We supply handling cells to builders of wheel-painting lines, who fit our robots into their own plants.
We need a six-axis handling robot with a gripper that hangs painted alloy wheels on an overhead conveyor, two at a time.

1. Volume: 1,500 robots a year.
2. Wheels: 15 inch, 412 mm over the rim, 370 mm over the barrel, 178 mm wide, 7.5 kg each, hung 580 mm apart. The robot reports each wheel and keeps its grip if air or current fails.
3. Payload: 210 kg at the tool flange, gripper included, since some customers fit other tools. Flange to ISO 9409-1-125-6-M10.
4. Reach: at least 2.4 m from the turning axis to the wrist centre, in every direction, with no blind sector.
5. Speed: at least 80°/s on each axis.
6. Repeatability: ±0.5 mm.
7. Mass: at most 1,450 kg with gripper, without control cabinet.
8. With the arm upright, nothing behind the turning axis swings wider than 700 mm from it.
9. Floor: a steel plate with eight M20 threads at x ±285, y ±225 and x ±240, y ±270 mm from the turning axis.
10. Transport: by crane, and by forklift with tines 150 × 60 mm that spread to 1,100 mm outside.
11. Site: loading station outside the explosion zone, 5 to 40 °C, dusty, two shifts. No grease may reach the wheels.
12. Supply: 400 V servo power, 24 V and air at 5 bar, all plugged in at the rear. Axis positions must survive unplugging.
13. Works cost: at most €30,000 without cabinet.
14. The maker machines, cuts and bends sheet, welds, coats and assembles. It buys castings, forgings, mouldings, extrusions, gears, springs, electronics and standard units from outside.

The designer's answer:

**Where 210 kg hurts most**

The shoulder axis, J2, decides the arm. I take links of 1,075 mm and 1,280 mm, with the forearm 225 mm above the elbow axis. J2 stands 312 mm ahead of the turning axis and leans 76° forward, so reach is 312 + 1,075 sin 76° + √(1,280² + 225²) = 2,655 mm.

There the payload alone puts 210 × 9.81 × 2.58 = 5,300 N m on J2. The arm's own weight adds about 5,000 N m, an estimate.

**Three layout choices**

| Choice | Alternative | Why it loses |
|---|---|---|
| Spring balancer behind the shoulder | Counterweight 0.6 m back | 5,200 / (9.81 × 0.6) = 880 kg; breaks the mass limit |
| Wrist motors at the elbow | Motors at the wrist | 42 kg moved 1.28 m out adds 530 N m to J2, which has none to spare |
| Stop on J1 that swings 40° aside | Fixed stop of the same width | Leaves a blind sector of about 8° |

Three nested springs give 99 N/mm together. At full lean they are pressed 236 mm: 23 kN on a lever of 222 mm, or 5.2 kN m. At 40° of lean they give only 1.9 kN m, so J2's need peaks near there, not at full reach. The balancer's rear rim lies 530 mm back and 308 mm aside, so it swings at 613 mm.

Grease in the balancer's pins could drip, as their bushes are open at four ends. So pins and rod run dry in bronze bushes with graphite plugs, and a wiper keeps dust out of the rod's. At 23 kN the pins' bushes bear 23,000 / (40 × 50) = 11.5 MPa, and the crank pin's slides at about 30 mm/s. With the arm upright it slides at 51 mm/s, as the can swings against the arm, but bears only 2.2 kN.

**What each axis needs and gets**

A planetary reducer with 3 arc minutes of play would let the flange move 2.5 mm at 2.89 m. I choose bought cycloidal reducers, whose main bearings also carry the joints. Cost settles the motors: two types, three of each, rather than six.

| Axis | Static need, N m | Motor × gearing × 0.8 | Reducer rated | Speed |
|---|---|---|---|---|
| J1 | none | 5,050 | 3,900 | 95°/s |
| J2 | 6,060 (estimate) | 6,170 | 6,200 | 90°/s |
| J3 | 4,300 (estimate) | 5,690 | 4,900 | 95°/s |
| J4 | 484 | 1,480 | 1,370 | 120°/s |
| J5 | 484 | 1,500 | 1,370 | 120°/s |
| J6 | none, load centred | 1,000 | 1,000 | 190°/s |

J4 and J5 carry the payload at 0.235 m; the wrist's own small share comes on top. J1 only accelerates. With about 3,000 kg m² at full reach, its 9,800 N m peak reaches full speed in 0.5 s. Its bearings also see about 12 kN m of tilt, which the reducer supplier must confirm.

At rest the structure is lightly stressed; fatigue at peak torque must still be worked out. The lower arm's waist, a box of about 246 × 165 mm with 10 mm walls, sees about 13 MPa under 7 kN m. The forearm tube, 152 mm outside and 124 mm inside, sees 16 MPa. At J2, 21 M16 screws on a 235 mm circle each pass 15,000 / 0.1175 / 21 = 6.1 kN at peak torque, by friction.

**Three motions through one forearm**

Three concentric shafts run through the forearm. The outer one drives the J4 reducer at its front. The middle one drives J5 through a mitre pair. The inner one reaches J6 through mitres and spur gears in the tilting housing. J5 and J6 therefore turn when J4 does, and the controller corrects this. Sliding splines let the wrist go on as one unit.

**Holding two wheels**

Each wheel sits between two jaws with two rollers each. The inner jaw closes with 820 N on to its cylinder's end and sets the position. The outer one presses with 520 N. Two equal cylinders would let the wheel's centre float.

Four rollers press with 282 N each. At a friction of 0.2 they hold 226 N against a weight of 74 N. That leaves 226 / 7.5 − 9.81 = 20 m/s² for acceleration, which the controller must not pass. Each jaw opens 30 mm, and its rollers then clear the rim by 7 mm. A double-solenoid valve keeps its position without current, and a check valve holds the air. Leakage or a torn wrist hose would still let a wheel fall, so each cylinder's head holds a piloted check valve for the closing side. Only the cylinder's own seals and that valve can then leak.

The outer cylinder grips with 32 cm³ of air at 5 bar. The wheel slips at 5 × 74 / 226 = 1.6 bar, when 32 × 3.4 = 109 cm³ of free air are lost. The inner one gives way at 5 × 520 / 820 = 3.2 bar, after 50 × 1.8 = 90 cm³. I allow each cylinder a leak of 1 cm³ a minute, so the grip lasts 90 minutes. The jaws stay under pressure with the air off and must be opened before service. An inductive probe 3 mm from each barrel reports the wheel.

**Cables through a turning base**

J1's motor stands beside the axis, so a pipe of 108 mm bore can carry the cables up the middle. Two bundles lie in flat loops, with 1.29 m and 1.49 m free. Half a turn twists them 140° and 121° a metre, so I specify torsion cable for motors and encoders. A rotary union with slip ring takes air and signals past J6. Four cells at the rear panel keep the encoder counts.

**Materials and processes at 1,500 a year**

Die-casting tools for housings this large would not pay at this volume. Sand-casting patterns do. They ask for 1° to 2° of draft and 3 mm of stock on machined faces.

| Pieces | Material | Process |
|---|---|---|
| Base, turret, lower arm, balancer can and brackets, wrist body | Ductile iron | Sand cast, machined |
| Elbow housing, forearm, tilting housing, lids | Aluminium A356 | Sand cast, machined; light where the lever is long |
| Gears | 16MnCr5 | Turned, hobbed or milled, case-hardened |
| Drive shafts, balancer pins, tool flange | C45 | Turned; running seats ground |
| Balancer rod | Hardened shaft steel | Sawn from ground bar |
| Balancer springs | Spring steel | Coiled |
| Motor covers, clips, cable hanger | DC01 | Laser cut, bent where needed |
| Fork pockets and their feet | S235, S355 | Sawn, laser cut, welded |
| Gripper beam, jaws | 6061-T6 | Cut, drilled |
| Fingers, rollers | Stainless 303, acetal | Turned |

Reducers, motors, bearings, seals, rails, cylinders, valve and sockets are bought.

**Building and servicing it**

1. Base, cable pipe and J1 reducer; then the turret is lowered on.
2. J2 reducer, motor and lower arm.
3. Balancer. A jack screw in its lid holds the springs while the crank pin goes in with the arm upright.
4. Elbow, forearm with shafts, the wrist's motors, then the wrist.
5. Harness, covers and gripper.

The cells are changed from outside. Grease rooms have nipples or plugged inlets, and plugged outlets. The J1 stop post is bolted on, to be changed after a crash.

**Check against the brief**

| Need | Verdict |
|---|---|
| 1 Volume | Processes chosen for 1,500 a year; capacity to be tested |
| 2 Two wheels | Size and spacing met; leakage still limits the grip after air loss: 90 minutes by the sum above, if no cylinder leaks more than 1 cm³ a minute. The time is to be tested. The need sets no limit, so springs must close the jaws unless the buyer, who must still be asked, agrees to a time |
| 3 210 kg, ISO flange | Flange met. J2 has 6,170 N m for an estimated 6,060: not shown until the arm's weights are worked out and J2 is tested; if short, it needs stiffer springs |
| 4 Reach, full circle | Met: 2,655 mm for 2,400, ±180° |
| 5 Speed | Met: 90°/s on the slowest axis, for 80 |
| 6 ±0.5 mm | To be tested |
| 7 Mass | Met by estimate: 1,289 kg of 1,450 |
| 8 Rear swing | Met: 613 mm of 700 |
| 9 Floor plate | Met: eight 24 mm holes on the given pattern |
| 10 Transport | Tines fit: pockets 188 × 88 mm inside, 910 mm between centres. Four M20 eyes serve the crane. Balance to be tested for both |
| 11 Site, grease | To be tested: each of the six axes has a lip seal, and the balancer runs without grease. The life of its dry bushes in dust is to be tested too. The jaws' ball carriages need grease beside the wheels: a catch tray isn't in the model yet and must be added. Motor heat at 40 °C and life in two shifts are to be worked out |
| 12 Supply, positions | Met: one rear panel, battery-backed encoders. The cabinet must also supply 90 V for the brakes and 5 V for the encoders |
| 13 Cost | Not costed, which must be done before release; two motor types and sand castings serve it |
| 14 Own work | Met if hardening is bought too: castings, gears, springs and standard units come from outside, the rest is machined, cut, bent, welded and coated |

Weak spots that stay open:
- With the load's centre 410 mm further out, J2 and J3 exceed their rated torque, by estimate at 6,900 and 5,130 N m. They can hold that for part of a cycle only. Buyers must still tell us their tools' load centres and cycles.
- At the ends of travel the cables bend to a radius of about 65 mm in the base and 77 mm at the elbow. Moving cable of 15 mm usually asks for 7.5 × 15 = 113 mm, so both loops must be laid wider before their life is tested.
- The slack hoses round the wrist need a trial over J4's full ±360° before release.
- After about 90 minutes without air a wheel can fall. So the gripper must be emptied before the air is shut off, and nobody may stand under a wheel that it holds.

design.py (build123d, millimetres) builds the pieces and their assembly, and ends with product, the parts list, where each made piece names the folder of its shop programs. Its other words: bodies: what moves as one, the first standing still; joins: how the copies of a body hold; joints: a tree, each at 0 in the pose drawn; stops: copies that meet at the end of a range; loops: pins that close a linkage; couples: gears, screws, belts and cables; followers: pushed along until they touch; springs: their two ends; order: each copy with the way it comes from, and how far; show: about six seconds of the product at work; stands: false if it is held, hung or bolted down; mounted: what a wall, door or bench holds; pushed: stays until it is moved on; part_of: the larger machine; yearly: how many are made in a year; spec: the ratings, loads, sizes and flows of such a product; drives: what moves each axis; tools: tool points with their payload; harnesses: wires and cables with their ends, holds and runs, cut to length; tolerances: datums, sizes and fits that matter, by piece. Part 1 of 6:

FILE: design.py
"""Six-axis handling robot for 210 kg, with a gripper for two alloy wheels."""

from functools import cache
from math import acos, atan2, copysign, cos, degrees, hypot, pi, radians, sin, sqrt, tan
from typing import NamedTuple

from build123d import *


# ---------------------------------------------------------------- Sizes
# Each link has x forward, y to the robot's left and z up, and its origin on its own axis.
J2_X, J2_Z, ARM, OFFSET, FOREARM, FLANGE = 312, 670, 1075, 225, 1280, 235
POSE = {"J1": -24, "J2": 2, "J3": -13, "J4": -90, "J5": -71, "J6": 11}
RANGE = {"J1": (-180, 180), "J2": (-60, 76), "J3": (-79, 180), "J4": (-360, 360), "J5": (-125, 125), "J6": (-360, 360)}
# J3 is counted against the lower arm; the controller counts it from level, so that with J2 it spans about 395 degrees

STOCK = 3  # on machined faces of castings
DRAFT = 1  # degrees, on patterns and in core boxes
LEAN = tan(radians(DRAFT))
PLAY = 0.06  # comes off pilots and sliding seats
TIGHT = 0.03  # goes on pressed seats
SNUG = 0.01  # interference of ball bearings and keyed gears
SHRUNK = 0.02  # comes off the bores of the spur gears that are shrunk on the two tubes
DOWEL_SLOT = 2  # a dowel's slot is so much longer than wide
RECESS = 5  # a carrier stands this deep in the link that it drives
END_PLAY = 0.5  # between a floating bearing and its shoulder
LEAD, LEAD_ANGLE = 1.5, 30  # lead-in of a seat
EDGE_BREAK = 0.3  # cut edges that a hand meets are chamfered, tumbled or brushed so far, and cast ones are fettled; they are drawn sharp
PITCH = {3: 0.5, 4: 0.7, 5: 0.8, 6: 1, 8: 1.25, 10: 1.5, 12: 1.75, 16: 2, 20: 2.5}
TAP_DRILL = {3: 2.5, 4: 3.3, 5: 4.2, 6: 5, 8: 6.8, 10: 8.5, 12: 10.2, 16: 14, 20: 17.5}
CLEAR = {3: 3.4, 4: 4.5, 5: 5.5, 6: 6.6, 8: 9, 10: 11, 12: 13.5, 16: 17.5, 20: 22}
HEAD = {3: (5.5, 2.5), 4: (7, 3), 5: (8.5, 4), 6: (10, 5), 8: (13, 6), 10: (16, 8), 12: (18, 10), 16: (24, 14), 20: (30, 17)}  # ISO 4762: across, key


def polar(r, angle, centre=(0, 0)):
    return centre[0] + r * cos(radians(angle)), centre[1] + r * sin(radians(angle))


def ring(d, count, first=0, centre=(0, 0)):
    return [polar(d / 2, first + 360 * k / count, centre) for k in range(count)]


def corners(w, h, centre=(0, 0)):
    return [(centre[0] + u * w / 2, centre[1] + v * h / 2) for u, v in ((1, 1), (-1, 1), (-1, -1), (1, -1))]


class Reducer(NamedTuple):
    """A two-stage cycloidal reducer along z: the case's flange sits on z = 0, the output face lies at length."""
    flange: float
    thick: float
    barrel: float
    pilot: float
    length: float
    carrier: float
    bore: float
    case_circle: float
    case_screw: int
    case_count: int
    out_circle: float
    out_screw: int
    out_count: int  # in each of three groups
    out_step: float
    crank_r: float
    gear_w: float
    sun_teeth: int
    crank_teeth: int
    pins: int

    @property
    def ratio(self):
        return 1 + self.pins * self.crank_teeth // self.sun_teeth

    @property
    def gear_d(self):
        return 2 * self.crank_r * self.crank_teeth / (self.sun_teeth + self.crank_teeth)

    @property
    def case_points(self):
        return ring(self.case_circle, self.case_count, 180 / self.case_count)

    @property
    def out_points(self):
        return [polar(self.out_circle / 2, group + self.out_step * (k - (self.out_count - 1) / 2)) for group in (60, 180, 300) for k in range(self.out_count)]

    @property
    def gear_back(self):
        return -self.pilot - 2 - self.gear_w

    def level(self, share):
        return round(share * (self.length + self.pilot)) - self.pilot


RV1 = Reducer(490, 60, 420, 20, 90, 380, 126, 456, 12, 24, 310, 16, 4, 13, 126, 16, 96, 72, 84)  # the input's journal passes between the crank gears' tips
RV2 = Reducer(370, 38, 312, 42, 78, 280, 50, 342, 12, 24, 235, 16, 7, 15, 78, 16, 16, 64, 64)
RV3 = Reducer(325, 38, 272, 55, 45, 244, 50, 298, 12, 24, 205, 12, 6, 17, 68, 14, 15, 59, 60)
RV4 = Reducer(215, 40, 178, 22, 47, 162, 44, 197, 8, 12, 140, 8, 7, 12.5, 56, 10, 40, 30, 72)
RV5 = Reducer(202, 24, 165, 8, 62, 146, 35, 184, 8, 12, 118, 10, 3, 19, 40, 8, 16, 36, 40)
RV6 = RV5._replace(out_circle=100, out_screw=8, crank_teeth=24)


class Motor(NamedTuple):
    """A servo motor along z: its flange face lies on z = 0, its sockets look toward +x. rotor, stator: their diameters."""
    square: float
    length: float
    cap: float
    pilot: float
    circle: float
    screw: int
    shaft: float
    shaft_length: float
    flange: float
    rotor: float
    stator: float


LARGE = Motor(174, 200, 48, 114.3, 200, 12, 35, 60, 18, 106, 152)  # shut, with no fan: its 30 N m ask under 16 kPa of the air gap
SMALL = Motor(130, 190, 45, 110, 145, 8, 24, 40, 14, 63, 110)
AIR_GAP = 1
SOCKET = 14  # height of a motor's sockets
MOTOR_EYES, MOTOR_EYE_DEPTH = [(0, -50), (0, -150)], 10  # M8 in a large motor's back, y and z


class Gear(NamedTuple):
    module: float
    teeth: int
    width: float

    @property
    def d(self):
        return self.module * self.teeth

    @property
    def tip(self):
        return self.d / 2 + self.module


class Key(NamedTuple):
    """A parallel key: sunk so deep in its shaft, under a way so deep in the hub."""
    wide: float
    high: float
    length: float
    sunk: float
    way: float


class Splined(NamedTuple):
    """An involute spline. On the shaft, a neck before the shoulder lets the hob run out."""
    module: float
    teeth: int
    run_out: float

    @property
    def tip(self):
        return self.module * (self.teeth + 2)

    @property
    def root(self):
        return self.module * (self.teeth - 2.5)

    @property
    def bore(self):
        return self.module * (self.teeth - 1.6)

    def neck(self, end, shoulder):
        """Diameter, from, to."""
        return self.root - 0.05, *sorted((shoulder, shoulder + copysign(self.run_out, end - shoulder)))

    def span(self, end, shoulder):
        return sorted((end, shoulder + copysign(self.run_out - NECK_R, end - shoulder)))


# By shaft: DIN 6885-1 A on the motors, the low form of part 3 on the two tubes. On those and on the centre gear, which is too narrow for its standard key, a shrink fit takes the torque.
KEYS = {24: Key(8, 7, 28, 4, 3.3), 35: Key(10, 8, 45, 5, 3.3), 30: Key(8, 5, 22, 3.1, 2), 50: Key(14, 6, 25, 4, 2.1), 150: Key(8, 7, 20, 4, 3.3)}
SPLINE, TUBE_SPLINE = Splined(0.5, 27, 8), Splined(1, 27, 12)
SPLINE_ANGLE, SPLINE_PLAY, NECK_R = 25, 0.03, 1
CENTRE_GEAR, J1_PINION = Gear(3, 92, 22), Gear(3, 28, 24)
SHAFT_GEAR, WRIST_PINION = Gear(2, 60, 18), Gear(2, 35, 19)
J4_GEAR, J4_PINION = Gear(2, 70, 18), Gear(2, 25, 19)  # a steeper stage, as the hollow J4 reducer has a low ratio
STAGES = {"J4": (J4_GEAR, J4_PINION), "J5": (SHAFT_GEAR, WRIST_PINION), "J6": (SHAFT_GEAR, WRIST_PINION)}
SIDE_GEAR = Gear(2, 25, 14)
LARGE_MITRE, SMALL_MITRE = Gear(3, 22, 9), Gear(3, 15, 9)
BACKLASH, STUB = 0.12, 0.8  # the mitres have stub teeth
BEARINGS = {"6000": (10, 26, 8), "6002": (15, 32, 9), "6202": (15, 35, 11), "30202": (15, 35, 11.75), "6006": (30, 55, 13), "6009": (45, 75, 16), "6010": (50, 80, 16),
            "6816": (80, 100, 10), "6828": (140, 175, 18), "6830": (150, 190, 20)}
TAPER_WIDE, CONE_WIDE, CUP_WIDE = BEARINGS["30202"][2], 11, 10  # 30202: T, B and C
WASHERS = {8: (8.4, 16, 1.6), 12: (13, 24, 2.5)}  # ISO 7089, 300 HV
BUTTON = {4: (7.6, 2.2, 2.5), 6: (10.5, 3.3, 4)}  # ISO 7380: across, high, key

# Base
FOOT, DECK, BOX_BACK, BOX_WIDE, SIDE_BOSS = (650, 610, 38), 205, -385, 340, 150
FOOT_CORNER = 40
FOOT_EDGE = [p for x, y in corners(*FOOT[:2]) for p in [(x, y - copysign(FOOT_CORNER, y)), (x - copysign(FOOT_CORNER, x), y)][::1 if x * y > 0 else -1]]
PIPE_D, PIPE_BORE, PIPE_FLANGE, PIPE_TOP = 120, 108, 136, 404
POCKET, POCKET_WALL, POCKET_Y, FORK_PLATE = (150, 200, 100), 6, 455, 25
PANEL, PANEL_Z = (320, 180, 4), 102
PANEL_POWER, PANEL_SIGNAL, PANEL_USER, PANEL_AIR, PANEL_CELLS = (48, 30), (20, -28), (88, -28), (122, -28), (-86, 0)
BASE_CLAMP_X, BASE_CLAMP_Z, BASE_SEAT_X, LOOP_HEADING = -180, 96, -232, 45  # the bundles leave their clamps aslant, into a loop round the J1 axis
TRAY_D, TRAY_Z, TRAY_SCREWS = 548, 16, ring(528, 4, 45)  # the loops glide on this tray
EYE_SEAT_Z = FOOT[2] - 5
POST_X, POST_Z, POST_THICK, POST_FOOT, POST_SCREWS = -340, 202, 40, (140, 25), (-52, 52)  # on the back of the base, for the swing stopper

# Turret
TABLE_Z, RIM_TOP, TABLE_TOP, DOME_TOP, TABLE_R = DECK + RV1.length, 350, 380, 404, 288
J1_MOTOR_Y, J1_MOTOR_Z, CENTRE_GEAR_Z = -(CENTRE_GEAR.d + J1_PINION.d) / 2, 470, 338
DRUM_R, DRUM_Y, J2_MOTOR_Y = 215, 32, -115
WALL_Y, WALL_TOP = (-25, 15), 790
FEED_RIB, FEED_RIB_X = 54, 10  # under the shelf; the table's ring is fed through it as it freezes
STOP_ANGLES, STOP_R, STOP_Y = (-31, 143), 240, -5  # faces of the shoulder's stops, up from level
COVER_WIDE, COVER_TOP, COVER_FROM, COVER_TO, SHEET = 204, 97, -20, -256, 2
STOPPER_X, STOPPER_Z, STOPPER_THICK, STOPPER_SWING = 276, 260, 24, 40  # it swings aside, so that J1 passes 180 degrees each way before it stops
STOPPER_FLANK, STOPPER_PIN = [(-22, 26), (70, 8.5)], (25, 25)  # ISO 7379 shoulder; the stopper is faced 1 thinner
SKIRT_Z = STOPPER_Z - 5

# Balancer
PIVOT_X, CAN_Y, CRANK = -270, 180, 225
CAN_R, CAN_WALL, CAN_BACK, CAN_FRONT, CAN_FLOOR, CAN_BOSS = 148, 12, -225, 240, 215, 172
BRACKET_GAP, BRACKET_THICK, PIN_D, PIN_HEAD, PIN_CIRCLE = 1, 56, 40, (92, 10), 70
FORK_Y, FORK_GAP, EYE_WIDE, EYE_LONG = (100, 260), 60, 52, 72
ROD_D, PISTON_X, PISTON_THICK = 50, CAN_BACK + 3, 22
# The jack screw in the lid holds the springs while the crank pin goes in or out, at J2 = 0. In work it is backed off, flush with its lock nut
LID_TOP, JACK, JACK_NUT = 43, (12, 40), (12, 18, 6)
LID_SEAT_Z, LID_SEAT_WIDE = 8, 12  # the lid's screws bear on seats that are milled into the floors of their flutes
SPRINGS = {"Outer spring": (23, 264, 4.5, 437), "Middle spring": (19, 212, 5.75, 437), "Inner spring": (16, 170, 7.5, 437)}  # wire, outside, coils, free length

# Lower arm
HUB_R, HUB_Y, HUB_FLOOR = 215, 45, 150
TOP_R, TOP_Y, TOP_FLOOR = 155, 235, 280
ARM_WALL = 10
ARM_BACK = [(-152, 152), (-96, 270), (-70, 430), (-64, 590), (-74, 750), (-110, 910), (-150, 1035)]  # x, z
ARM_INNER = [(HUB_Y - STOCK, 225), (62, 330), (92, 440), (137, 600), (170, 750), (194, 880), (206, 1040)]  # y, z
ARM_OUTER = [(205, -240), (226, 40, 300), (273, 270, 400), (328, 890, 800), (335, 1250)]  # y, z, blend
ARM_CREASE, ARM_DRAFT = (154, 182, 216, 242, 262, 268), 2  # y of the mould's joint up the front and back, level with ARM_BACK from its second point; degrees each way from it
GUARD, GUARD_X, GUARD_Z, GUARD_RISE = (136, 245, 2), 62, 585, 42
BUNDLE, CLAMP_SPAN, CLAMP_WIDE, CLAMP_PLATE = 40, 76, 36, 6
CLIP, CLIP_SPAN, CLIP_WIDE, TIE_LUG = 23.5, 50, 18, 12
LINER, LINER_BORE, LINED_SPAN = 34, 28, 62  # the rubber that grips the shoulder's bundle at both ends of its J1 loop
STOP_PAD, SMALL_PAD = (40, 46, 14), (18, 40, 6)
PAD_SCREWS, PAD_PLATE = [(0, 12), (0, -12)], {6: 3, 4: 1.5}  # a buffer's plate, by the size of its two screws
J3_STOP_R, J3_STOP_Y, J3_STOP_WIDE, J3_STOP_ANGLES, OVERRUN = 220, 168, 44, (236, 268), 2  # faces of the elbow's stop block, up from level; the lugs meet its pads so many degrees past the range

# Elbow and forearm
ELBOW_Y, J3_MOTOR_Y, ELBOW_R, COLLAR_R = 195, 55, 184, 129
CASE_BACK, CASE_FRONT, CASE_WIDE, CASE_TOP, CASE_FOOT = 120, 232, 280, 368, -88
MOTOR_X, GEAR_ROOM = 114, (140, 192)
TUBE_D, TUBE_BORE, FOREARM_END, FOREARM_CIRCLE, FOREARM_PILOT, FOREARM_FLANGE = 152, 124, 993, 220, 170, 22
HOOD_Y, HOOD_BACK, HOOD_FRONT, HOOD_FOOT = (-205, 132), -170, 146, -168
SHAFT_D = {"J4": 50, "J5": 30}
GEAR_X = {"J4": 204, "J5": 166, "J6": 142}
MOTOR_ANGLE = {"J4": 135, "J5": 225, "J6": 45}  # round the forearm, from its left side upward
FOREARM_BEARINGS = (245, 913)
FOREARM_SEAL, TUBE_SEAL = (56, 70, 8), (32, 45, 7)  # DIN 3760: round the J4 tube at each end, and between the J4 and J5 tubes
FOREARM_SEALS = (270, 903.5)  # their floors
FOREARM_PADS, PAD_TOP = (430, 680), 86
BOX, BOX_AT = (130, 130, 84), (222, 8)

# Wrist
NECK_D, HEAD_Y, WRIST_BACK = 92, (-66, 52), FOREARM_END + RV4.length - FOREARM
CHEEK_Y, SIDE_X, TILT_FRONT = (56, 102), 2 * SIDE_GEAR.d, 158
CARTRIDGE_Y, CARTRIDGE_PILOT, CARTRIDGE_CIRCLE = (38, 82), 52, 65
SIDE_GEAR_Y, NECK_BEARINGS = 85, (WRIST_BACK + 3, -146)
TILT_SEAL_Y, SUPPORT_Y = 59.5, 69
NECK_PAD_X, NECK_PAD_Z = -160, 50

# Gripper: x along the beam, y upright, z out of the flange
BEAM, WHEEL_X, WHEEL_Z, WHEEL_D, BARREL_D = (1000, 140, 20), 290, 120, 412, 370
RING_SEAT = 76
FINGER_Y, ROLLER_D, ROLLER_Z = 86, 72, 188
STROKE = 30  # a jaw opens so far from the wheel
FINGER_X = sqrt(((BARREL_D + ROLLER_D) / 2) ** 2 - FINGER_Y ** 2)  # from the wheel's axis
RAIL, RAIL_X, CARRIAGE, CARRIAGE_X = (130, 23, 20), -76, (92, 48, 40), -89  # profile rail, size 25; x from a jaw's face
SLIDE, SLIDE_Z = (157, 25, 90), BEAM[2] + CARRIAGE[2]  # long, thick, wide
BAR, BAR_Z, JAW_THICK, JAW_WIDE = (44, 264, 20), SLIDE_Z + SLIDE[1], 15, 88


class AirCylinder(NamedTuple):
    """rods: (y, diameter). reserve: it could close so much further when its jaw grips."""
    bore: float
    high: float
    plate: float
    rods: tuple
    reserve: float


# The stronger inner cylinder closes on to its own end and is the datum; the outer one presses the wheel against it.
CYLINDERS = {"Cylinder": AirCylinder(40, 54, 46, ((-30, 16), (0, 16), (30, 16)), 5), "Datum cylinder": AirCylinder(50, 64, 22, ((0, 20),), 0)}
CYLINDER, CYLINDER_OUT = (96, 112), 26  # the plate's face stands so far from the body when the jaw grips

X, Y, Z = Vector(1, 0, 0), Vector(0, 1, 0), Vector(0, 0, 1)

# Where the moulds part; z is the pull, x the way to the sprue. Can, rod eye, wrist body and tilt housing part through their axes.
TURRET_PARTING, ARM_PARTING, ELBOW_PARTING, MIDDLE = Plane((0, 8, 0), -Z, Y), Plane((0, 152, 0), -Z, -Y), Plane((135, 0, 0), Y, X), Plane.XY


# ---------------------------------------------------------------- Machined features
def face(origin, normal, across=None):
    """A face that looks along normal."""
    normal = Vector(normal).normalized()
    across = Vector(across) if across else Y if abs(normal.X) > 0.8 else X
    return Plane(origin, across - normal * across.dot(normal), normal)


def leaning(origin, normal, parting, across=None):
    """A face as its draft leaves it: it falls away from the parting."""
    normal, off = Vector(normal).normalized(), (Vector(origin) - parting.origin).dot(parting.z_dir)
    return face(Vector(origin) - normal * abs(off) * LEAN, normal + parting.z_dir * copysign(LEAN, off), across)


class Flat(NamedTuple):
    """A milled face, w by h about the plane's origin."""
    name: str
    plane: Plane
    w: float
    h: float


class Seat(NamedTuple):
    """A round seat or face: its floor lies on the plane, and inside inner the casting is hollow, or a spigot stands. mouth: the height of the edge that has a lead-in."""
    name: str
    plane: Plane
    d: float
    height: float = STOCK
    inner: float = 0
    spigot: bool = False
    mouth: float = 0


class Holes(NamedTuple):
    """Holes down from a plane. thread: (size, depth); sunk: (across, depth) of a counterbore;
    slotted: the second of two dowel holes is a slot that points at the first, and leaves their distance free."""
    name: str
    plane: Plane
    points: list
    d: float
    depth: float
    thread: tuple = None
    sunk: tuple = None
    reamed: bool = False
    slotted: bool = False

    @property
    def slot(self):
        """The slot's mouth, with x along it."""
        first, second = map(self.plane.from_local_coords, self.points)
        return Plane(second, second - first, self.plane.z_dir)

    def heads(self, above=0):
        """Where the screws' heads bear."""
        return [self.plane.location * Pos(*p, above - (self.sunk[1] if self.sunk else 0)) for p in self.points]


def tapped(name, plane, points, size, depth, drilled=None):
    return Holes(name, plane, points, TAP_DRILL[size], drilled or depth + 3 * PITCH[size], (size, depth))


def clear(name, plane, points, size, depth, sunk=0):
    return Holes(name, plane, points, CLEAR[size], depth + 1, sunk=(round(HEAD[size][0] + (1 if size < 12 else 2)), sunk) if sunk else None)


def radial(angle, r, y):
    """A face of a shoulder stop: it stands out from the J2 axis and looks toward the arm."""
    x, z = polar(r, angle, (J2_X, J2_Z))
    u, v = polar(1, angle + (90 if angle < 90 else -90))
    return leaning((x, y, z), (u, 0, v), TURRET_PARTING, Y)


def block_face(k, y):
    """A face of the elbow's stop block on the lower arm."""
    angle = J3_STOP_ANGLES[k]
    (x, z), (u, v) = polar(J3_STOP_R, angle, (0, ARM)), polar(1, angle + (90 if k else -90))
    return leaning((x, y, z), (u, 0, v), Plane.XZ.offset(-J3_STOP_Y - J3_STOP_WIDE), Y)


def arm_face(z, x=0, rise=0):
    """The lower arm's leaning outer face at height z."""
    (y0, z0, _), (y1, z1, _) = ARM_OUTER[2:4]
    return face((x, y0 + (y1 - y0) * (z - z0) / (z1 - z0), z), (0, z1 - z0, y0 - y1)).offset(rise)


def named(*features):
    return {f.name: f for f in features}


CLAMP_HOLES = [(CLAMP_SPAN / 2, 0), (-CLAMP_SPAN / 2, 0)]
CLIP_HOLES = [(CLIP_SPAN / 2, 0), (-CLIP_SPAN / 2, 0)]
LINED_HOLES = [(LINED_SPAN / 2, 0), (-LINED_SPAN / 2, 0)]
ANCHORS = [(u * a, v * b) for u in (1, -1) for v in (1, -1) for a, b in ((285, 225), (240, 270))]
FORK_SCREWS = [(-45, 315), (45, 315)]
EYE_BOLT = (0, 315)  # it lifts a fork pocket. The robot hangs on four slings from the eyes in its foot, folded to J2 = -55 and J3 = -75, with its weight between them
PANEL_SCREWS = [*corners(300, 160), (0, 80), (0, -80)]
HANGER_SCREWS = [(-65, 118), (65, 118)]  # y, z
BASE = named(
    Flat("foot", face((-30, 0, 0), -Z), 730, 630),
    Seat("carrier seat", face((0, 0, DECK), Z), RV1.carrier, RECESS + 1, PIPE_BORE, mouth=RECESS),
    Seat("pipe seat", face((0, 0, DECK - 10), Z), PIPE_FLANGE, 11, PIPE_BORE, mouth=10),
    Flat("post seat", face((POST_X, 0, POST_Z), Z), POST_THICK + 10, POST_FOOT[0] + 10),
    Holes("anchors", face((0, 0, FOOT[2]), Z), ANCHORS, 24, FOOT[2] + STOCK + 1),
    tapped("lifting eyes", face((0, 0, EYE_SEAT_Z), Z), corners(380, 552), 20, EYE_SEAT_Z + 5),
    Holes("fixture holes", face((0, 0, SIDE_BOSS), Z), corners(60, 524), 9, 52),
    tapped("carrier screws", face((0, 0, DECK), Z), RV1.out_points, 16, 26),
    tapped("fork screws", face((0, 0, SIDE_BOSS), Z), [(x, s * y) for s in (1, -1) for x, y in FORK_SCREWS], 16, 30),
    tapped("eye bolts", face((0, 0, SIDE_BOSS), Z), [(0, s * EYE_BOLT[1]) for s in (1, -1)], 20, 36),
    tapped("post screws", face((POST_X, 0, POST_Z), Z), [(0, y) for y in POST_SCREWS], 16, 26, 30),
    tapped("panel screws", face((BOX_BACK, 0, PANEL_Z), -X), PANEL_SCREWS, 6, 12),
    tapped("hanger screws", face((BASE_SEAT_X, 0, 0), -X, -Y), HANGER_SCREWS, 8, 19),
    tapped("earth screw", face((BASE_SEAT_X, -20, 146), -X), [(0, 0)], 6, 14),
    tapped("tray screws", face((0, 0, TRAY_Z), -Z), TRAY_SCREWS, 6, 12),
)

TABLE_SCREWS = [(x, y) for x, y in RV1.case_points if not (x > 200 and -100 < y < 50) and not (abs(x) < 50 and y < 0)]  # 19: all but those under the column and the J1 pinion
TABLE_DOWELS = [polar(RV1.case_circle / 2, a) for a in (0, 180)]
OUTER_Y, INNER_Y = CAN_Y + CAN_BOSS + BRACKET_GAP, CAN_Y - CAN_BOSS - BRACKET_GAP
OUTER_SCREWS = [(x, 322) for x in (-275, -240, -205, 10, 45, 80)]  # x, z
INNER_SCREWS = [(-180, z) for z in (520, 590, 675, 745)]  # x, z
OUTER_DOWELS, INNER_DOWELS = [(-165, -322), (-30, -322)], [(-170, -555), (-170, -710)]  # x, -z; they take the springs' pull
SHELF_SEAT, WALL_SEAT = face((-88, OUTER_Y, 322), Y), face((-174, WALL_Y[0], 632), -Y)
TURRET_CLAMP = face((122, 300, 396), (-1, 0, 2), Y)
PIPE_CLAMP = face((-8, 140, 432), (0, 1, 3))
PIPE_CLIP = face((-140, -108, 412), (-4, -3, 15), (-3, 4, 0))
PEDESTAL, PEDESTAL_R = 192, 22
TABLE_JOINT = Plane.XY.offset(RIM_TOP - 6)  # between the cores under and over the table
PEDESTAL_CLIP = leaning((0, J1_MOTOR_Y - PEDESTAL / 2, 425), -Y, TABLE_JOINT, Z)
J1_LUG, MARK_ANGLE = face((250, -214, 394), Z), 52
TURRET = named(
    Seat("underside", face((0, 0, TABLE_Z), -Z), RV1.flange + 10, inner=RV1.barrel - 8),
    Seat("J1 case seat", face((0, 0, TABLE_Z + RV1.pilot + 2), -Z), RV1.barrel, RV1.pilot + 3, RV1.barrel - 2 * STOCK, mouth=RV1.pilot + 2),
    Seat("centre bearing seat", face((0, 0, 382 + END_PLAY), -Z), 190 + SNUG, 21, 170, mouth=18 + END_PLAY),
    Flat("skirt", face((256, 0, SKIRT_Z), -Z), 110, 344),
    Seat("stopper seat", face((STOPPER_X, 0, STOPPER_Z + STOPPER_PIN[1]), -Z), 44),
    Seat("pipe seal seat", face((0, 0, DOME_TOP - 8), -Z), 150, 15, 126, mouth=12),
    Flat("J1 motor face", face((0, J1_MOTOR_Y, J1_MOTOR_Z), Z), PEDESTAL + 1, PEDESTAL + 1),
    Seat("J1 motor pilot", face((0, J1_MOTOR_Y, J1_MOTOR_Z - 10), Z), LARGE.pilot, 11, 100, mouth=10),
    Seat("drum face", face((J2_X, DRUM_Y, J2_Z), Y), 2 * DRUM_R + 4, inner=RV2.barrel - 8),
    Seat("J2 case seat", face((J2_X, DRUM_Y - RV2.pilot - 2, J2_Z), Y), RV2.barrel, RV2.pilot + 3, 286, mouth=RV2.pilot + 2),
    Seat("J2 motor face", face((J2_X, J2_MOTOR_Y, J2_Z), -Y), 250, inner=100),
    Seat("J2 motor pilot", face((J2_X, J2_MOTOR_Y + 10, J2_Z), -Y), LARGE.pilot, 11, 100, mouth=10),
    Flat("outer bracket seat", SHELF_SEAT, 410, 52),
    Flat("inner bracket seat", WALL_SEAT, 66, 276),
    Holes("outer dowels", face((0, OUTER_Y, 0), Y), OUTER_DOWELS, 16, 44, reamed=True),
    Holes("inner dowels", face((0, WALL_Y[0], 0), -Y), [(x, -z) for x, z in INNER_DOWELS], 16, 44, reamed=True),
    clear("J1 case screws", face((0, 0, TABLE_TOP), Z), TABLE_SCREWS, 12, TABLE_TOP - TABLE_Z + STOCK),
    Holes("J1 dowels", face((0, 0, TABLE_Z), -Z), TABLE_DOWELS, 10, 15, reamed=True),
    tapped("stopper screw", face((STOPPER_X, 0, STOPPER_Z + STOPPER_PIN[1]), -Z), [(0, 0)], 20, 31),
    Holes("drains", face((0, 0, RIM_TOP), Z), [(-260, 295), (-260, 170), (50, 303)], 9, 20),
    tapped("J1 motor screws", face((0, J1_MOTOR_Y, J1_MOTOR_Z), Z), ring(LARGE.circle, 4, 45), 12, 24),
    tapped("J2 case screws", face((J2_X, DRUM_Y, J2_Z), Y), RV2.case_points, 12, 26),
    tapped("J2 motor screws", face((J2_X, J2_MOTOR_Y, J2_Z), -Y), ring(LARGE.circle, 4, 45), 12, 20, 25),
    tapped("outer bracket screws", face((0, OUTER_Y, 0), Y), [(x, -z) for x, z in OUTER_SCREWS], 12, 26),
    tapped("inner bracket screws", face((0, WALL_Y[0], 0), -Y), INNER_SCREWS, 12, 30, 42),
    tapped("clamp screws", TURRET_CLAMP, CLAMP_HOLES, 6, 14),
    tapped("pipe clamp screws", PIPE_CLAMP, CLAMP_HOLES, 6, 14),
    tapped("pipe clip screws", PIPE_CLIP, LINED_HOLES, 6, 14),
    tapped("pedestal clip screws", PEDESTAL_CLIP, CLIP_HOLES, 6, 11),
    *[tapped(f"stop {k + 1}", radial(a, STOP_R, STOP_Y), PAD_SCREWS, 6, 12) for k, a in enumerate(STOP_ANGLES)],
    tapped("lug hole", J1_LUG, [(0, 0)], 16, 28),
    tapped("J1 grease", face((0, 0, TABLE_TOP), Z), [(-120, 110), (90, 150), (-165, -62)], 10, 20, 22),
    tapped("J2 grease", face((J2_X, J2_MOTOR_Y - STOCK, J2_Z), -Y), [(0, 134), (-134, 0)], 10, 10, 70),
)

PIN_SCREWS = ring(PIN_CIRCLE, 4, 45)
OUTER_EDGE = [(120, 298, 10), (118, 470, 20), (-40, 470, 60), (-150, 530, 120), (-232, 722, 45), (-326, 722, 45), (-312, 520, 200), (-298, 298, 10)]  # of the brackets: x, z, radius
INNER_EDGE = [(-140, 405, 15), (-138, 772, 15), (-215, 772, 40), (-328, 715, 45), (-328, 625, 45), (-232, 560, 60), (-225, 405, 15)]
OUTER_BRACKET = named(
    Flat("inner face", face((-100, 0, 510), -Y), 470, 430),
    Seat("pin bore", face((PIVOT_X, BRACKET_THICK + 0.5, J2_Z), -Y), PIN_D, BRACKET_THICK + 2, PIN_D - 2 * STOCK),
    clear("screws", face((0, BRACKET_THICK, 0), Y), [(x, -z) for x, z in OUTER_SCREWS], 12, BRACKET_THICK + STOCK, 14),
    tapped("pin screws", face((PIVOT_X, BRACKET_THICK, J2_Z), Y), PIN_SCREWS, 6, 14),
    Holes("dowels", face((0, 0, 0), -Y), [(x, -z) for x, z in OUTER_DOWELS], 16, 18, reamed=True, slotted=True),
    tapped("equipment holes", face((0, BRACKET_THICK, 0), Y), [(20, -420), (60, -420), (-130, -410), (-190, -410)], 12, 18, 28),
)
INNER_BRACKET = named(
    Flat("outer face", face((-230, -BRACKET_THICK, 590), -Y), 220, 390),
    Seat("pin bore", face((PIVOT_X, -BRACKET_THICK - 0.5, J2_Z), Y), PIN_D, BRACKET_THICK + 2, PIN_D - 2 * STOCK),
    Flat("seat", face((-174, WALL_Y[0] - INNER_Y, WALL_SEAT.origin.Z), Y), 66, 276),
    Seat("boss", face((PIVOT_X, 0, J2_Z), Y), 98, inner=PIN_D - 8),
    Holes("dowels", face((0, WALL_Y[0] - INNER_Y, 0), Y), INNER_DOWELS, 16, 18, reamed=True, slotted=True),
    clear("screws", face((0, -BRACKET_THICK, 0), -Y), INNER_SCREWS, 12, 28),
    tapped("pin screws", face((PIVOT_X, -BRACKET_THICK, J2_Z), -Y), PIN_SCREWS, 6, 14),
    tapped("equipment holes", face((0, -BRACKET_THICK, 0), -Y), [(-226, 742), (-206, 450)], 8, 11),
)

LID_SCREWS = ring(2 * CAN_R - CAN_WALL, 8, 22.5)
CAN = named(
    Flat("rim", face((CAN_BACK, 0, 0), -X), 310, 310),
    Seat("guide seat", face((CAN_FLOOR - 1, 0, 0), X), 60, 48, 60 - 2 * STOCK),
    *[Seat(f"boss {k + 1}", face((0, s * CAN_BOSS, 0), Y * s), 90) for k, s in enumerate((1, -1))],
    *[Seat(f"pivot {k + 1}", face((0, s * (CAN_BOSS - 27), 0), Y * s), 46, 27, mouth=27) for k, s in enumerate((1, -1))],
    Holes("vents", face((CAN_FRONT, 0, 0), X), ring(116, 4), 6, CAN_FRONT - CAN_FLOOR + 1),
    tapped("lid screws", face((CAN_BACK, 0, 0), -X), LID_SCREWS, 6, 14),
)
CAN_LID = named(
    Flat("rim", face((0, 0, 0), -Z), 310, 310),
    clear("screws", face((0, 0, LID_SEAT_Z), Z), LID_SCREWS, 6, LID_SEAT_Z + STOCK),
    tapped("jack screw", face((0, 0, LID_TOP), Z), [(0, 0)], JACK[0], 25),
)
ROD_EYE = named(
    *[Flat(f"side {k + 1}", face((-15, 0, s * EYE_WIDE / 2), Z * s), 130, 100) for k, s in enumerate((-1, 1))],
    Flat("end", face((-EYE_LONG, 0, 0), -X), 60, 60),
    Seat("bush seat", face((0, 0, -EYE_WIDE / 2 - 1), Z), 46, EYE_WIDE + 2, 46 - 2 * STOCK, mouth=EYE_WIDE + 1),
    tapped("stud", face((-EYE_LONG, 0, 0), -X), [(0, 0)], 20, 36, 41),
)

DOG_R, DOG_ANGLES, DOG_Y = (226, 258), (52, 76), -42  # meets the shoulder's stops
LOWER_PAD, UPPER_PAD = face((-20, 300, 268), Y), face((15, 332, 872), Y)
PLATE_HOLES, PLATE_REACH = [(38, 0), (-38, 0)], 95  # a clamp stands so far from its plate's screws
GUARD_SCREWS = corners(GUARD[0] - 30, GUARD[1] - 40)
LOWER_ARM = named(
    Seat("hub rim", face((0, HUB_Y, 0), -Y), 2 * HUB_R + 8, inner=380),
    Seat("J2 rim", face((0, DRUM_Y + RV2.length - RECESS, 0), -Y), RV2.barrel + 12, inner=RV2.carrier - 8),
    Seat("J2 carrier seat", face((0, DRUM_Y + RV2.length, 0), -Y), RV2.carrier, RECESS + 1, 180, mouth=RECESS),
    Seat("J2 screw ring", face((0, HUB_FLOOR, 0), Y), RV2.out_circle + 40, inner=RV2.out_circle - 34, spigot=True),
    Seat("J3 rim", face((0, TOP_Y, ARM), -Y), RV3.flange + 7, inner=RV3.carrier - 8),
    Seat("J3 carrier seat", face((0, ELBOW_Y + RV3.length, ARM), -Y), RV3.carrier, RECESS + 1, 150, mouth=RECESS),
    Seat("J3 screw ring", face((0, TOP_FLOOR, ARM), Y), RV3.out_circle + 30, inner=RV3.out_circle - 30, spigot=True),
    Seat("pin bore", face((-CRANK, FORK_Y[1] - 140, 0), Y), PIN_D, 141, PIN_D - 2 * STOCK, mouth=140),
    clear("J2 screws", face((0, HUB_FLOOR, 0), Y), RV2.out_points, 16, 43),
    clear("J3 screws", face((0, TOP_FLOOR, ARM), Y), RV3.out_points, 12, 43),
    tapped("pin screws", face((-CRANK, FORK_Y[1], 0), Y), PIN_SCREWS, 6, 14),
    tapped("lower plate screws", LOWER_PAD, PLATE_HOLES, 8, 14),
    tapped("upper plate screws", UPPER_PAD, PLATE_HOLES, 8, 14),
    tapped("guard screws", arm_face(GUARD_Z, GUARD_X), GUARD_SCREWS, 8, 18.5, 20),
    tapped("J2 grease", face((0, HUB_FLOOR + 20, 0), Y), [(20, -70)], 10, 10, 30),
    tapped("J3 grease", face((0, TOP_FLOOR + 16, ARM), Y), [(20, -50)], 10, 10, 30),
    tapped("J3 outlet", face((0, TOP_FLOOR + 16, ARM), Y), [(-20, 50)], 10, 10, 30),
    *[tapped(f"equipment hole {k + 1}", arm_face(z, 122, 6), [(0, 0)], 10, 20, 24) for k, z in enumerate((340, 760, 860))],
    tapped("rim hole", face((194, 228, -20), Y), [(0, 0)], 10, 20, 24),
    tapped("rear stop", block_face(0, J3_STOP_Y + STOP_PAD[0] / 2), PAD_SCREWS, 6, 12),
    tapped("front stop", block_face(1, J3_STOP_Y + SMALL_PAD[0] / 2), PAD_SCREWS, 4, 8),
)

MOTOR_R = (SHAFT_GEAR.d + WRIST_PINION.d) / 2
MOTOR_AT = {j: polar(MOTOR_R, a, (0, OFFSET)) for j, a in MOTOR_ANGLE.items()}  # y, z
APRON = CASE_BACK + 30
FOREARM_SCREWS = [polar(FOREARM_CIRCLE / 2, {120: 112, 150: 158}.get(a, a)) for a in range(0, 360, 30)]  # two stand aside for the J4 pinion
ELBOW_PAD, BOX_SEAT = leaning((CASE_FRONT - 32, 152, 240), Z, ELBOW_PARTING, Y), leaning((*BOX_AT, CASE_TOP), Z, ELBOW_PARTING)
CASE_SIDE = leaning((180, -CASE_WIDE / 2, 0), -Y, ELBOW_PARTING)
HOOD_TOP_SCREWS, HOOD_LIP_SCREWS = [(134, -90), (134, 90)], [(-45, -73), (45, -73)]
SIDE_TOP_SCREWS, SIDE_SCREW, SIDE_FOOT = [(-150, 116), (40, 116)], (132, 295), 252  # of the hood's side plate
BOX_SCREWS, APRON_BOSSES, DRUM_LUG = corners(36, 80, (-28, 0)), [(y, CASE_FOOT) for y in (-59, 15, 96)], face((-181, 151, 0), -X)
TOOL_SOCKETS = [(-92, -44), (18, -44)]  # y, z
CASE_FIXTURE = [(32, 358), (-102, 358), (-102, 98), (50, 98)]  # y, z; through the walls of the gear case, for the screws that hold it on the mill
APRON_CLAMP = face((APRON + 42, 10, 40), X, Z)
ELBOW = named(
    Seat("drum face", face((0, ELBOW_Y, 0), Y), 374, inner=RV3.barrel - 8),
    Seat("J3 case seat", face((0, ELBOW_Y - RV3.pilot - 1, 0), Y), RV3.barrel, RV3.pilot + 2, 252, mouth=RV3.pilot + 1),
    Flat("J3 motor face", face((0, J3_MOTOR_Y, 0), -Y), 182, 182),
    Seat("J3 motor pilot", face((0, J3_MOTOR_Y + 10, 0), -Y), LARGE.pilot, 11, 100, mouth=10),
    Seat("forearm face", face((CASE_FRONT, 0, OFFSET), X), 262, inner=FOREARM_PILOT - 8),
    Seat("forearm pilot", face((CASE_FRONT - 8, 0, OFFSET), X), FOREARM_PILOT, 9, 150, mouth=8),
    Seat("tail bearing seat", face((GEAR_ROOM[0] - 8 - END_PLAY, 0, OFFSET), X), 26 + SNUG, 9, mouth=8 + END_PLAY),
    *[Flat(f"{j} motor face", face((MOTOR_X, *at), -X), SMALL.square + 6, SMALL.square + 6) for j, at in MOTOR_AT.items()],
    *[Seat(f"{j} motor pilot", face((MOTOR_X + 10, *at), -X), SMALL.pilot, 11, 84, mouth=10) for j, at in MOTOR_AT.items()],
    Holes("drum fixture holes", face((0, ELBOW_Y, 0), Y), [polar(174, a) for a in (75, 140, 205, 270)], 8, 44, reamed=True),  # they locate and hold it on the mill
    Holes("case fixture holes", face((CASE_FRONT - 8, 0, 0), X), CASE_FIXTURE, 9, CASE_FRONT - 7 - CASE_BACK),
    tapped("J3 case screws", face((0, ELBOW_Y, 0), Y), RV3.case_points, 12, 28, 31),
    tapped("J3 motor screws", face((0, J3_MOTOR_Y, 0), -Y), ring(LARGE.circle, 4, 45), 12, 30),
    tapped("forearm screws", face((CASE_FRONT, 0, OFFSET), X), FOREARM_SCREWS, 12, 31, 34),
    *[tapped(f"{j} motor screws", face((MOTOR_X, *at), -X), ring(SMALL.circle, 4, 45), 8, 18, 20) for j, at in MOTOR_AT.items()],
    tapped("hood screws", face((0, 0, CASE_TOP), Z), HOOD_TOP_SCREWS, 6, 12),
    tapped("side screw", face((SIDE_SCREW[0], CASE_WIDE / 2, SIDE_SCREW[1]), Y), [(0, 0)], 6, 12, 14),
    tapped("J3 grease", face((-89, 85, 0), -X), [(0, 30), (0, -30)], 10, 11, 24),
    tapped("box screws", BOX_SEAT, BOX_SCREWS, 6, 12),
    clear("lip screws", face((APRON, 0, 0), X), HOOD_LIP_SCREWS, 6, 30),
    Holes("tool socket", face((APRON, 0, 0), X), TOOL_SOCKETS, 20.5, 31),
    tapped("plate screws", ELBOW_PAD, [(0, 14), (0, -14)], 8, 16),
    tapped("clamp screws", APRON_CLAMP, CLAMP_HOLES, 6, 14),
    tapped("clip screws", face((226, 152, 135), X, Z), CLIP_HOLES, 6, 14),
    tapped("equipment holes", CASE_SIDE, [(-5, 130), (-5, 320)], 10, 12, 15),
    tapped("side holes", CASE_SIDE, [(28, z) for z in (135, 180, 270, 315)], 8, 11, 13),
    tapped("apron holes", CASE_SIDE, [(-44, z) for z in (-40, 10, 60)], 8, 14),
    tapped("pad hole", face((CASE_FRONT - 2, 108, 336), X), [(0, 0)], 10, 18),
    tapped("lug hole", DRUM_LUG, [(0, 0)], 10, 16),
    tapped("grease", CASE_SIDE, [(0, 158), (0, 292)], 10, 10, 25),
)

FOREARM_CUTS = named(
    Seat("flange", face((CASE_FRONT, 0, 0), -X), 254, 9, FOREARM_PILOT - PLAY, spigot=True),
    Seat("spigot", face((CASE_FRONT - 6, 0, 0), -X), FOREARM_PILOT + 8, inner=138),
    Seat("rear bearing seat", face((FOREARM_BEARINGS[0] + 16, 0, 0), -X), 80 - SNUG, 22, 62, mouth=21),
    Seat("front face", face((FOREARM_END, 0, 0), X), RV4.flange + 4, inner=RV4.barrel - 8),
    Seat("J4 case seat", face((FOREARM_END - RV4.pilot - 1, 0, 0), X), RV4.barrel, RV4.pilot + 2, 162, mouth=RV4.pilot + 1),
    Seat("front bearing seat", face((FOREARM_BEARINGS[1] - END_PLAY, 0, 0), X), 80 + SNUG, 17, 62, mouth=16 + END_PLAY),  # this bearing floats: the forearm grows more than the shaft
    *[Seat(f"{which} seal seat", face((x, 0, 0), out), FOREARM_SEAL[1], 10, FOREARM_SEAL[1] - 2 * STOCK, mouth=9) for which, x, out in zip(("rear", "front"), FOREARM_SEALS, (-X, X))],
    Seat("screw ring", face((CASE_FRONT + FOREARM_FLANGE, 0, 0), X), 254, 4.5, 194),
    clear("screws", face((CASE_FRONT + FOREARM_FLANGE, 0, 0), X), FOREARM_SCREWS, 12, FOREARM_FLANGE + STOCK),
    tapped("J4 case screws", face((FOREARM_END, 0, 0), X), RV4.case_points, 8, 21),
    *[tapped(f"grease {k + 1}", face((928, s * 95, 0), Y * s), [(0, 0)], 10, 11, 16) for k, s in enumerate((1, -1))],
    *[tapped(f"clip {k + 1} screws", face((x, 0, PAD_TOP), Z, Y), CLIP_HOLES, 6, 13) for k, x in enumerate(FOREARM_PADS)],
)

CARTRIDGE_SCREWS = ring(CARTRIDGE_CIRCLE, 6, 30)
WRIST_BODY = named(
    Flat("flange", face((WRIST_BACK - RECESS, 0, 0), -X), 190, 190),
    Seat("J4 carrier seat", face((WRIST_BACK, 0, 0), -X), RV4.carrier, RECESS + 1, 68, mouth=RECESS),
    Seat("neck bore", face((NECK_BEARINGS[1] + 16, 0, 0), -X), 75 - SNUG, NECK_BEARINGS[1] + 17 - WRIST_BACK, 66, mouth=NECK_BEARINGS[1] + 16 - WRIST_BACK),
    Seat("neck shoulder", face((NECK_BEARINGS[1] + 23, 0, 0), -X), 71, 8, 66),
    Seat("J5 carrier seat", face((0, HEAD_Y[0], 0), -Y), RV5.carrier, RECESS, 72, mouth=4),
    Seat("cartridge face", face((0, HEAD_Y[1], 0), Y), 98, inner=44),
    Seat("cartridge bore", face((0, 30, 0), Y), CARTRIDGE_PILOT, 23, 46, mouth=HEAD_Y[1] - 30),
    clear("J4 screws", face((WRIST_BACK, 0, 0), -X), RV4.out_points, RV4.out_screw, 22),
    tapped("J5 screws", face((0, HEAD_Y[0], 0), -Y), RV5.out_points, 10, 17.5, 20),
    tapped("cartridge screws", face((0, HEAD_Y[1], 0), Y), CARTRIDGE_SCREWS, 6, 10.5, 12),
    *[tapped(f"grease {k + 1}", face((0, -5, s * 48), Z * s), [(0, 0)], 10, 14, 17) for k, s in enumerate((1, -1))],  # inlet and outlet of the mitres' room
    *[tapped(f"stop {k + 1}", face((NECK_PAD_X, 0, s * NECK_PAD_Z), Z * s), PAD_SCREWS, 4, 8, 9.5) for k, s in enumerate((1, -1))],
)

RING_Y = HEAD_Y[0] - RV5.length + RV5.thick
COVER_SCREWS = [(-57, 0), (-15, 55), (-15, -55), (55, 60), (55, -60), (125, 56), (125, -56)]
COVER_DOWELS = [(20, 60), (32, -60)]  # their holes also locate the housing while its J5 seat is milled
CASE_DOWELS = ring(RV5.case_circle, 2, 90)  # they take J5's torque with the screws
CHEEK = [(-65, -62, 58), (TILT_FRONT - 2, -76, 22), (TILT_FRONT - 2, 76, 22), (-65, 62, 58)]  # x, z
TILT_HOUSING = named(
    Flat("front face", face((TILT_FRONT, 0, 0), X), 220, 220),
    Seat("J6 case seat", face((TILT_FRONT - RV6.pilot - 1, 0, 0), X), RV6.barrel, RV6.pilot + 2, 142, mouth=RV6.pilot + 1),
    Flat("ring face", face((28, RING_Y, 0), -Y), 280, 220),
    Seat("J5 case seat", face((0, -70, 0), -Y), RV5.barrel, -69 - RING_Y, RV5.barrel - 2 * STOCK, mouth=-70 - RING_Y),
    Flat("cover face", face((45, CHEEK_Y[1], 0), Y), 240, 170),
    Seat("support bearing seat", face((0, SUPPORT_Y - END_PLAY, 0), Y), 100 + SNUG, 14, 91, mouth=CARTRIDGE_Y[1] - SUPPORT_Y + END_PLAY),
    Seat("seal seat", face((0, TILT_SEAL_Y, 0), Y), 95, 10, 86, mouth=SUPPORT_Y - END_PLAY - TILT_SEAL_Y),
    Seat("cartridge face", face((SIDE_X, HEAD_Y[1], 0), Y), 84, inner=44),
    Seat("cartridge bore", face((SIDE_X, 30, 0), Y), CARTRIDGE_PILOT, 23, 46, mouth=HEAD_Y[1] - 30),
    tapped("J6 case screws", face((TILT_FRONT, 0, 0), X), RV6.case_points, 8, 23, 29),
    tapped("J5 case screws", face((0, RING_Y, 0), -Y), RV5.case_points, 8, 21),
    Holes("J5 case dowels", face((0, RING_Y, 0), -Y), CASE_DOWELS, 10, 14, reamed=True),
    tapped("cartridge screws", face((SIDE_X, HEAD_Y[1], 0), Y), CARTRIDGE_SCREWS, 6, 16),
    tapped("cover screws", face((0, CHEEK_Y[1], 0), Y), COVER_SCREWS, 5, 12),
    Holes("cover dowels", face((0, CHEEK_Y[1], 0), Y), COVER_DOWELS, 6, 48, reamed=True),
    Holes("ring fixture holes", face((0, RING_Y, 0), -Y), ring(RV5.case_circle, 3, 60), 6.6, 34),
    Holes("cheek fixture holes", face((0, CHEEK_Y[1], 0), Y), [(-45, 37), (-45, -37)], 5, 48),
    tapped("grease", leaning((142, -103.5, 10), -Y, MIDDLE), [(0, 0)], 10, 10, 34),
    tapped("outlet", face((144, 40, -102), -Z), [(0, 0)], 10, 11, 46),
)

WRIST_CAP = named(
    Flat("rim", face((0, 0, 0), -Z), 215, 215),
    Seat("case seat", face((0, 0, RV5.pilot + 1), -Z), RV5.barrel, RV5.pilot + 2, 146, mouth=RV5.pilot + 1),
    Holes("screws", face((0, 0, 30), Z), RV5.case_points, CLEAR[8], 31, sunk=(WASHERS[8][1] + 2, 14)),
    tapped("grease", face((0, 0, 30), Z), [(0, 0), (50, 0)], 10, 12, 15),
)
GEAR_COVER = named(
    Flat("joint face", face((45, 0, 0), -Y), 240, 170),
    Holes("idler pin", face((SIDE_X / 2, 12, 0), Y), [(0, 0)], 20, 14, sunk=(33, 4), reamed=True),
    Holes("dowels", face((0, 12, 0), Y), COVER_DOWELS, 6, 14, reamed=True, slotted=True),
    clear("screws", face((0, 12, 0), Y), COVER_SCREWS, 5, 12 + STOCK, 6),
    tapped("grease", face((0, 12, 0), Y), [(22, 35), (80, -28)], 10, 10, 16),
)
CARTRIDGE = named(clear("screws", face((0, 0, CARTRIDGE_Y[1]), Z), CARTRIDGE_SCREWS, 6, 30, 9))
TOOL_SCREWS = ring(125, 6, 30)  # ISO 9409-1-125-6-M10
CARRIER_DOWELS = ring(RV6.out_circle, 3)[1:]  # they take J6's torque with the screws
TOOL_FLANGE = named(
    clear("screws", face((0, 0, 0), Z), RV6.out_points, 8, 15, 8.5),
    tapped("tool screws", face((0, 0, 0), Z), TOOL_SCREWS, 10, 19, 22),
    Holes("dowel", face((0, 0, 0), Z), [(62.5, 0)], 10, 17, reamed=True),
    Holes("carrier dowels", face((0, 0, 0), Z), CARRIER_DOWELS, 10, 17, reamed=True),
)

JAW_X = [(s * WHEEL_X + out * (FINGER_X + BAR[0] / 2), out) for s in (1, -1) for out in (1, -1)]  # inner face of each jaw plate, and the way it opens
CYLINDER_SCREWS = corners(50, 92, (-CYLINDER_OUT - CYLINDER[0] / 2, 0))
SLIDE_SCREWS, BAR_SCREWS = (-32, 32), (-26, 26)
RAIL_SCREWS, CARRIAGE_SCREWS = [(RAIL_X - 30, 0), (RAIL_X + 30, 0)], corners(35, 35, (CARRIAGE_X, 0))
PROBE_Y, MANIFOLD_X, MANIFOLD_SPAN = 132, 250, 80
PROBE_GAP, PROBE_HEAD_Z = 3, 172  # a probe's head looks sideways at the barrel, so far from it when the jaw grips


# ---------------------------------------------------------------- Modelling steps; each works on the open part
def outline(points, plane=Plane.XY):
    """A sketch through points (u, v), or (u, v, radius) at a rounded corner."""
    with BuildSketch(plane) as sketch:
        Polygon(*[p[:2] for p in points], align=None)
        for u, v, radius in (p for p in points if len(p) == 3):
            fillet(sketch.vertices().sort_by_distance((u, v, 0))[0], radius)
    return sketch.sketch


def across(axis, at):
    """The sketch plane across an axis: (y, z) for x, (x, z) for y, (x, y) for z."""
    return {"x": Plane.YZ.offset(at), "y": Plane.XZ.offset(-at), "z": Plane.XY.offset(at)}[axis]


def prism(axis, points, start, end, edge=0, taper=0, mode=Mode.ADD, parting=None):
    """With a parting plane it has draft both ways from there: on its sides if it stands along the pull, else on its two ends."""
    way = {"x": X, "y": Y, "z": Z}[axis]
    upright = parting is not None and abs(parting.z_dir.dot(way)) > 0.9
    level = min(max(parting.origin.dot(way), start), end) if upright else start
    with BuildPart() as solid:
        section = outline(points, across(axis, level)).face()
        for length in {start - level, end - level} - {0}:
            extrude(section if section.normal_at().dot(way) * length > 0 else -section, abs(length), taper=taper or DRAFT * upright)
        if parting is not None and not upright:
            side, middle, reach = Plane(parting.z_dir * parting.origin.dot(parting.z_dir), way, way.cross(parting.z_dir)), (start + end) / 2, (end - start) / 2 / LEAN
            extrude(outline([(start, 0), (middle, -reach), (end, 0), (middle, reach)], side), ARM, both=True, mode=Mode.INTERSECT)
        if edge:
            ends = [f.edges() for f in solid.faces() if abs(f.normal_at().dot(way)) > 0.99]
            fillet([e for e in solid.edges() if sum(e in rim for rim in ends) == 1], edge)
    add(solid.part, mode=mode)


def spin(profile, plane=Plane.XY, mode=Mode.ADD):
    """Revolves (r, z) about the plane's normal."""
    revolve(outline(profile, Plane(plane.origin, plane.x_dir, -plane.y_dir)), Axis(plane.origin, plane.z_dir), mode=mode)


def drum(d, start, end, plane=Plane.XY, bore=0, mode=Mode.ADD):
    spin([(bore / 2, start), (d / 2, start), (d / 2, end), (bore / 2, end)], plane, mode)


def rounded(w, h, radius, centre=(0, 0)):
    return [(*p, radius) for p in corners(w, h, centre)]


def octagon(w, cut):
    a, b = w / 2, w / 2 - cut
    return [(a, -b), (a, b), (b, a), (-b, a), (-a, b), (-a, -b), (-b, -a), (b, -a)]


def outward(points):
    """A place at each point, with x away from the axis."""
    return [Pos(x, y) * Rot(0, 0, degrees(atan2(y, x))) for x, y in points]


def pins(points, d, start, end, plane=Plane.XY, mode=Mode.SUBTRACT):
    with BuildSketch(plane.offset(start)) as sketch:
        with Locations(*points):
            Circle(d / 2)
    extrude(sketch.sketch, end - start, mode=mode)


def pad(plane, w, h, depth, radius=8):
    """A boss whose top is the plane."""
    extrude(outline(rounded(w, h, radius), -plane), depth, taper=-1.5)


def machine(features):
    drills = []
    for f in features.values():
        if isinstance(f, Flat):
            extrude(outline(corners(f.w, f.h), f.plane), STOCK + 0.5, dir=f.plane.z_dir, mode=Mode.SUBTRACT)
        elif isinstance(f, Seat):
            drum(f.d, 0, f.height, f.plane, f.inner if f.d - f.inner > 2 * STOCK + 4 else 0, Mode.SUBTRACT)
            if f.mouth:
                low, high = ((f.d / 2 + rise * tan(radians(LEAD_ANGLE)), f.mouth - LEAD + rise) for rise in (-1, LEAD + 0.3))
                spin([low, high, (low[0], high[1])], f.plane, Mode.SUBTRACT)
        else:
            wide, deep = f.thread or f.sunk or (f.d, 0)
            point = 0 if f.d > 25 else f.d / 2 / tan(radians(70))
            mouth = [(f.d / 2, -deep), (wide / 2, -deep)] if deep else []
            with BuildPart() as drill:
                spin([(0, 0), (0, -f.depth - point), (f.d / 2, -f.depth), *mouth, (wide / 2, 0)])
            drills += [f.plane.location * Pos(*p) * drill.part for p in (f.points[:1] if f.slotted else f.points)]
            if f.slotted:
                with BuildSketch(f.slot) as slot:
                    SlotCenterToCenter(DOWEL_SLOT, f.d)
                extrude(slot.sketch, -f.depth, mode=Mode.SUBTRACT)
    if drills:
        add(drills, mode=Mode.SUBTRACT)


def machined(casting, features):
    with BuildPart() as piece:
        add(casting)
        machine(features)
    return piece.part


def stepped(steps, lead=0.5, inside=False):
    """The (r, z) line of a shaft or bore from steps (diameter, from, to), with a lead-in on each edge that stands out."""
    way, line = -1 if inside else 1, []
    for k, (d, start, end) in enumerate(steps):
        r = d / 2
        first = d and (k == 0 or way * (d - steps[k - 1][0]) > 4 * lead)
        last = d and (k == len(steps) - 1 or way * (d - steps[k + 1][0]) > 4 * lead)
        line += [(r - way * lead, start), (r, start + lead)] if first else [(r, start)]
        line += [(r, end - lead), (r - way * lead, end)] if last else [(r, end)]
    return line


class Turned(NamedTuple):
    """A turned piece: steps (diameter, from, to) of its outside and of its bore."""
    outside: list
    bore: list = ()

    @property
    def profile(self):
        inner = stepped(self.bore, inside=True) if self.bore else [(0, self.outside[0][1]), (0, self.outside[-1][2])]
        return stepped(self.outside) + inner[::-1]


def half_tooth(r, pitch_r, module, angle=20, backlash=BACKLASH):
    """Half the angle that an involute tooth takes at radius r."""
    involute = lambda a: tan(a) - a
    base = pitch_r * cos(radians(angle))
    return (pi * module / 2 - backlash) / (2 * pitch_r) + involute(radians(angle)) - involute(acos(min(1, base / r)))


def spur_teeth(gear, start):
    """Cuts the gaps; a tooth stands on +x."""
    root = gear.d / 2 - 1.25 * gear.module
    low = max(root, gear.d / 2 * cos(radians(20)))
    flank = [polar(r, 180 / gear.teeth - degrees(half_tooth(r, gear.d / 2, gear.module))) for r in (root, low, gear.d / 2, gear.tip + 0.2)]
    other = [(x, -y) for x, y in flank]
    with BuildSketch() as gap:
        with BuildLine():
            ThreePointArc(*flank[1:])
            Line(flank[3], other[3])
            ThreePointArc(*other[1:])
            Polyline(*([flank[1], flank[0], other[0], other[1]] if low > root else [flank[0], other[0]]))
        make_face()
    gaps = [Pos(0, 0, start) * Rot(0, 0, (k + 0.5) * 360 / gear.teeth) * gap.face() for k in range(gear.teeth)]
    extrude(gaps, gear.width, dir=Z, mode=Mode.SUBTRACT)
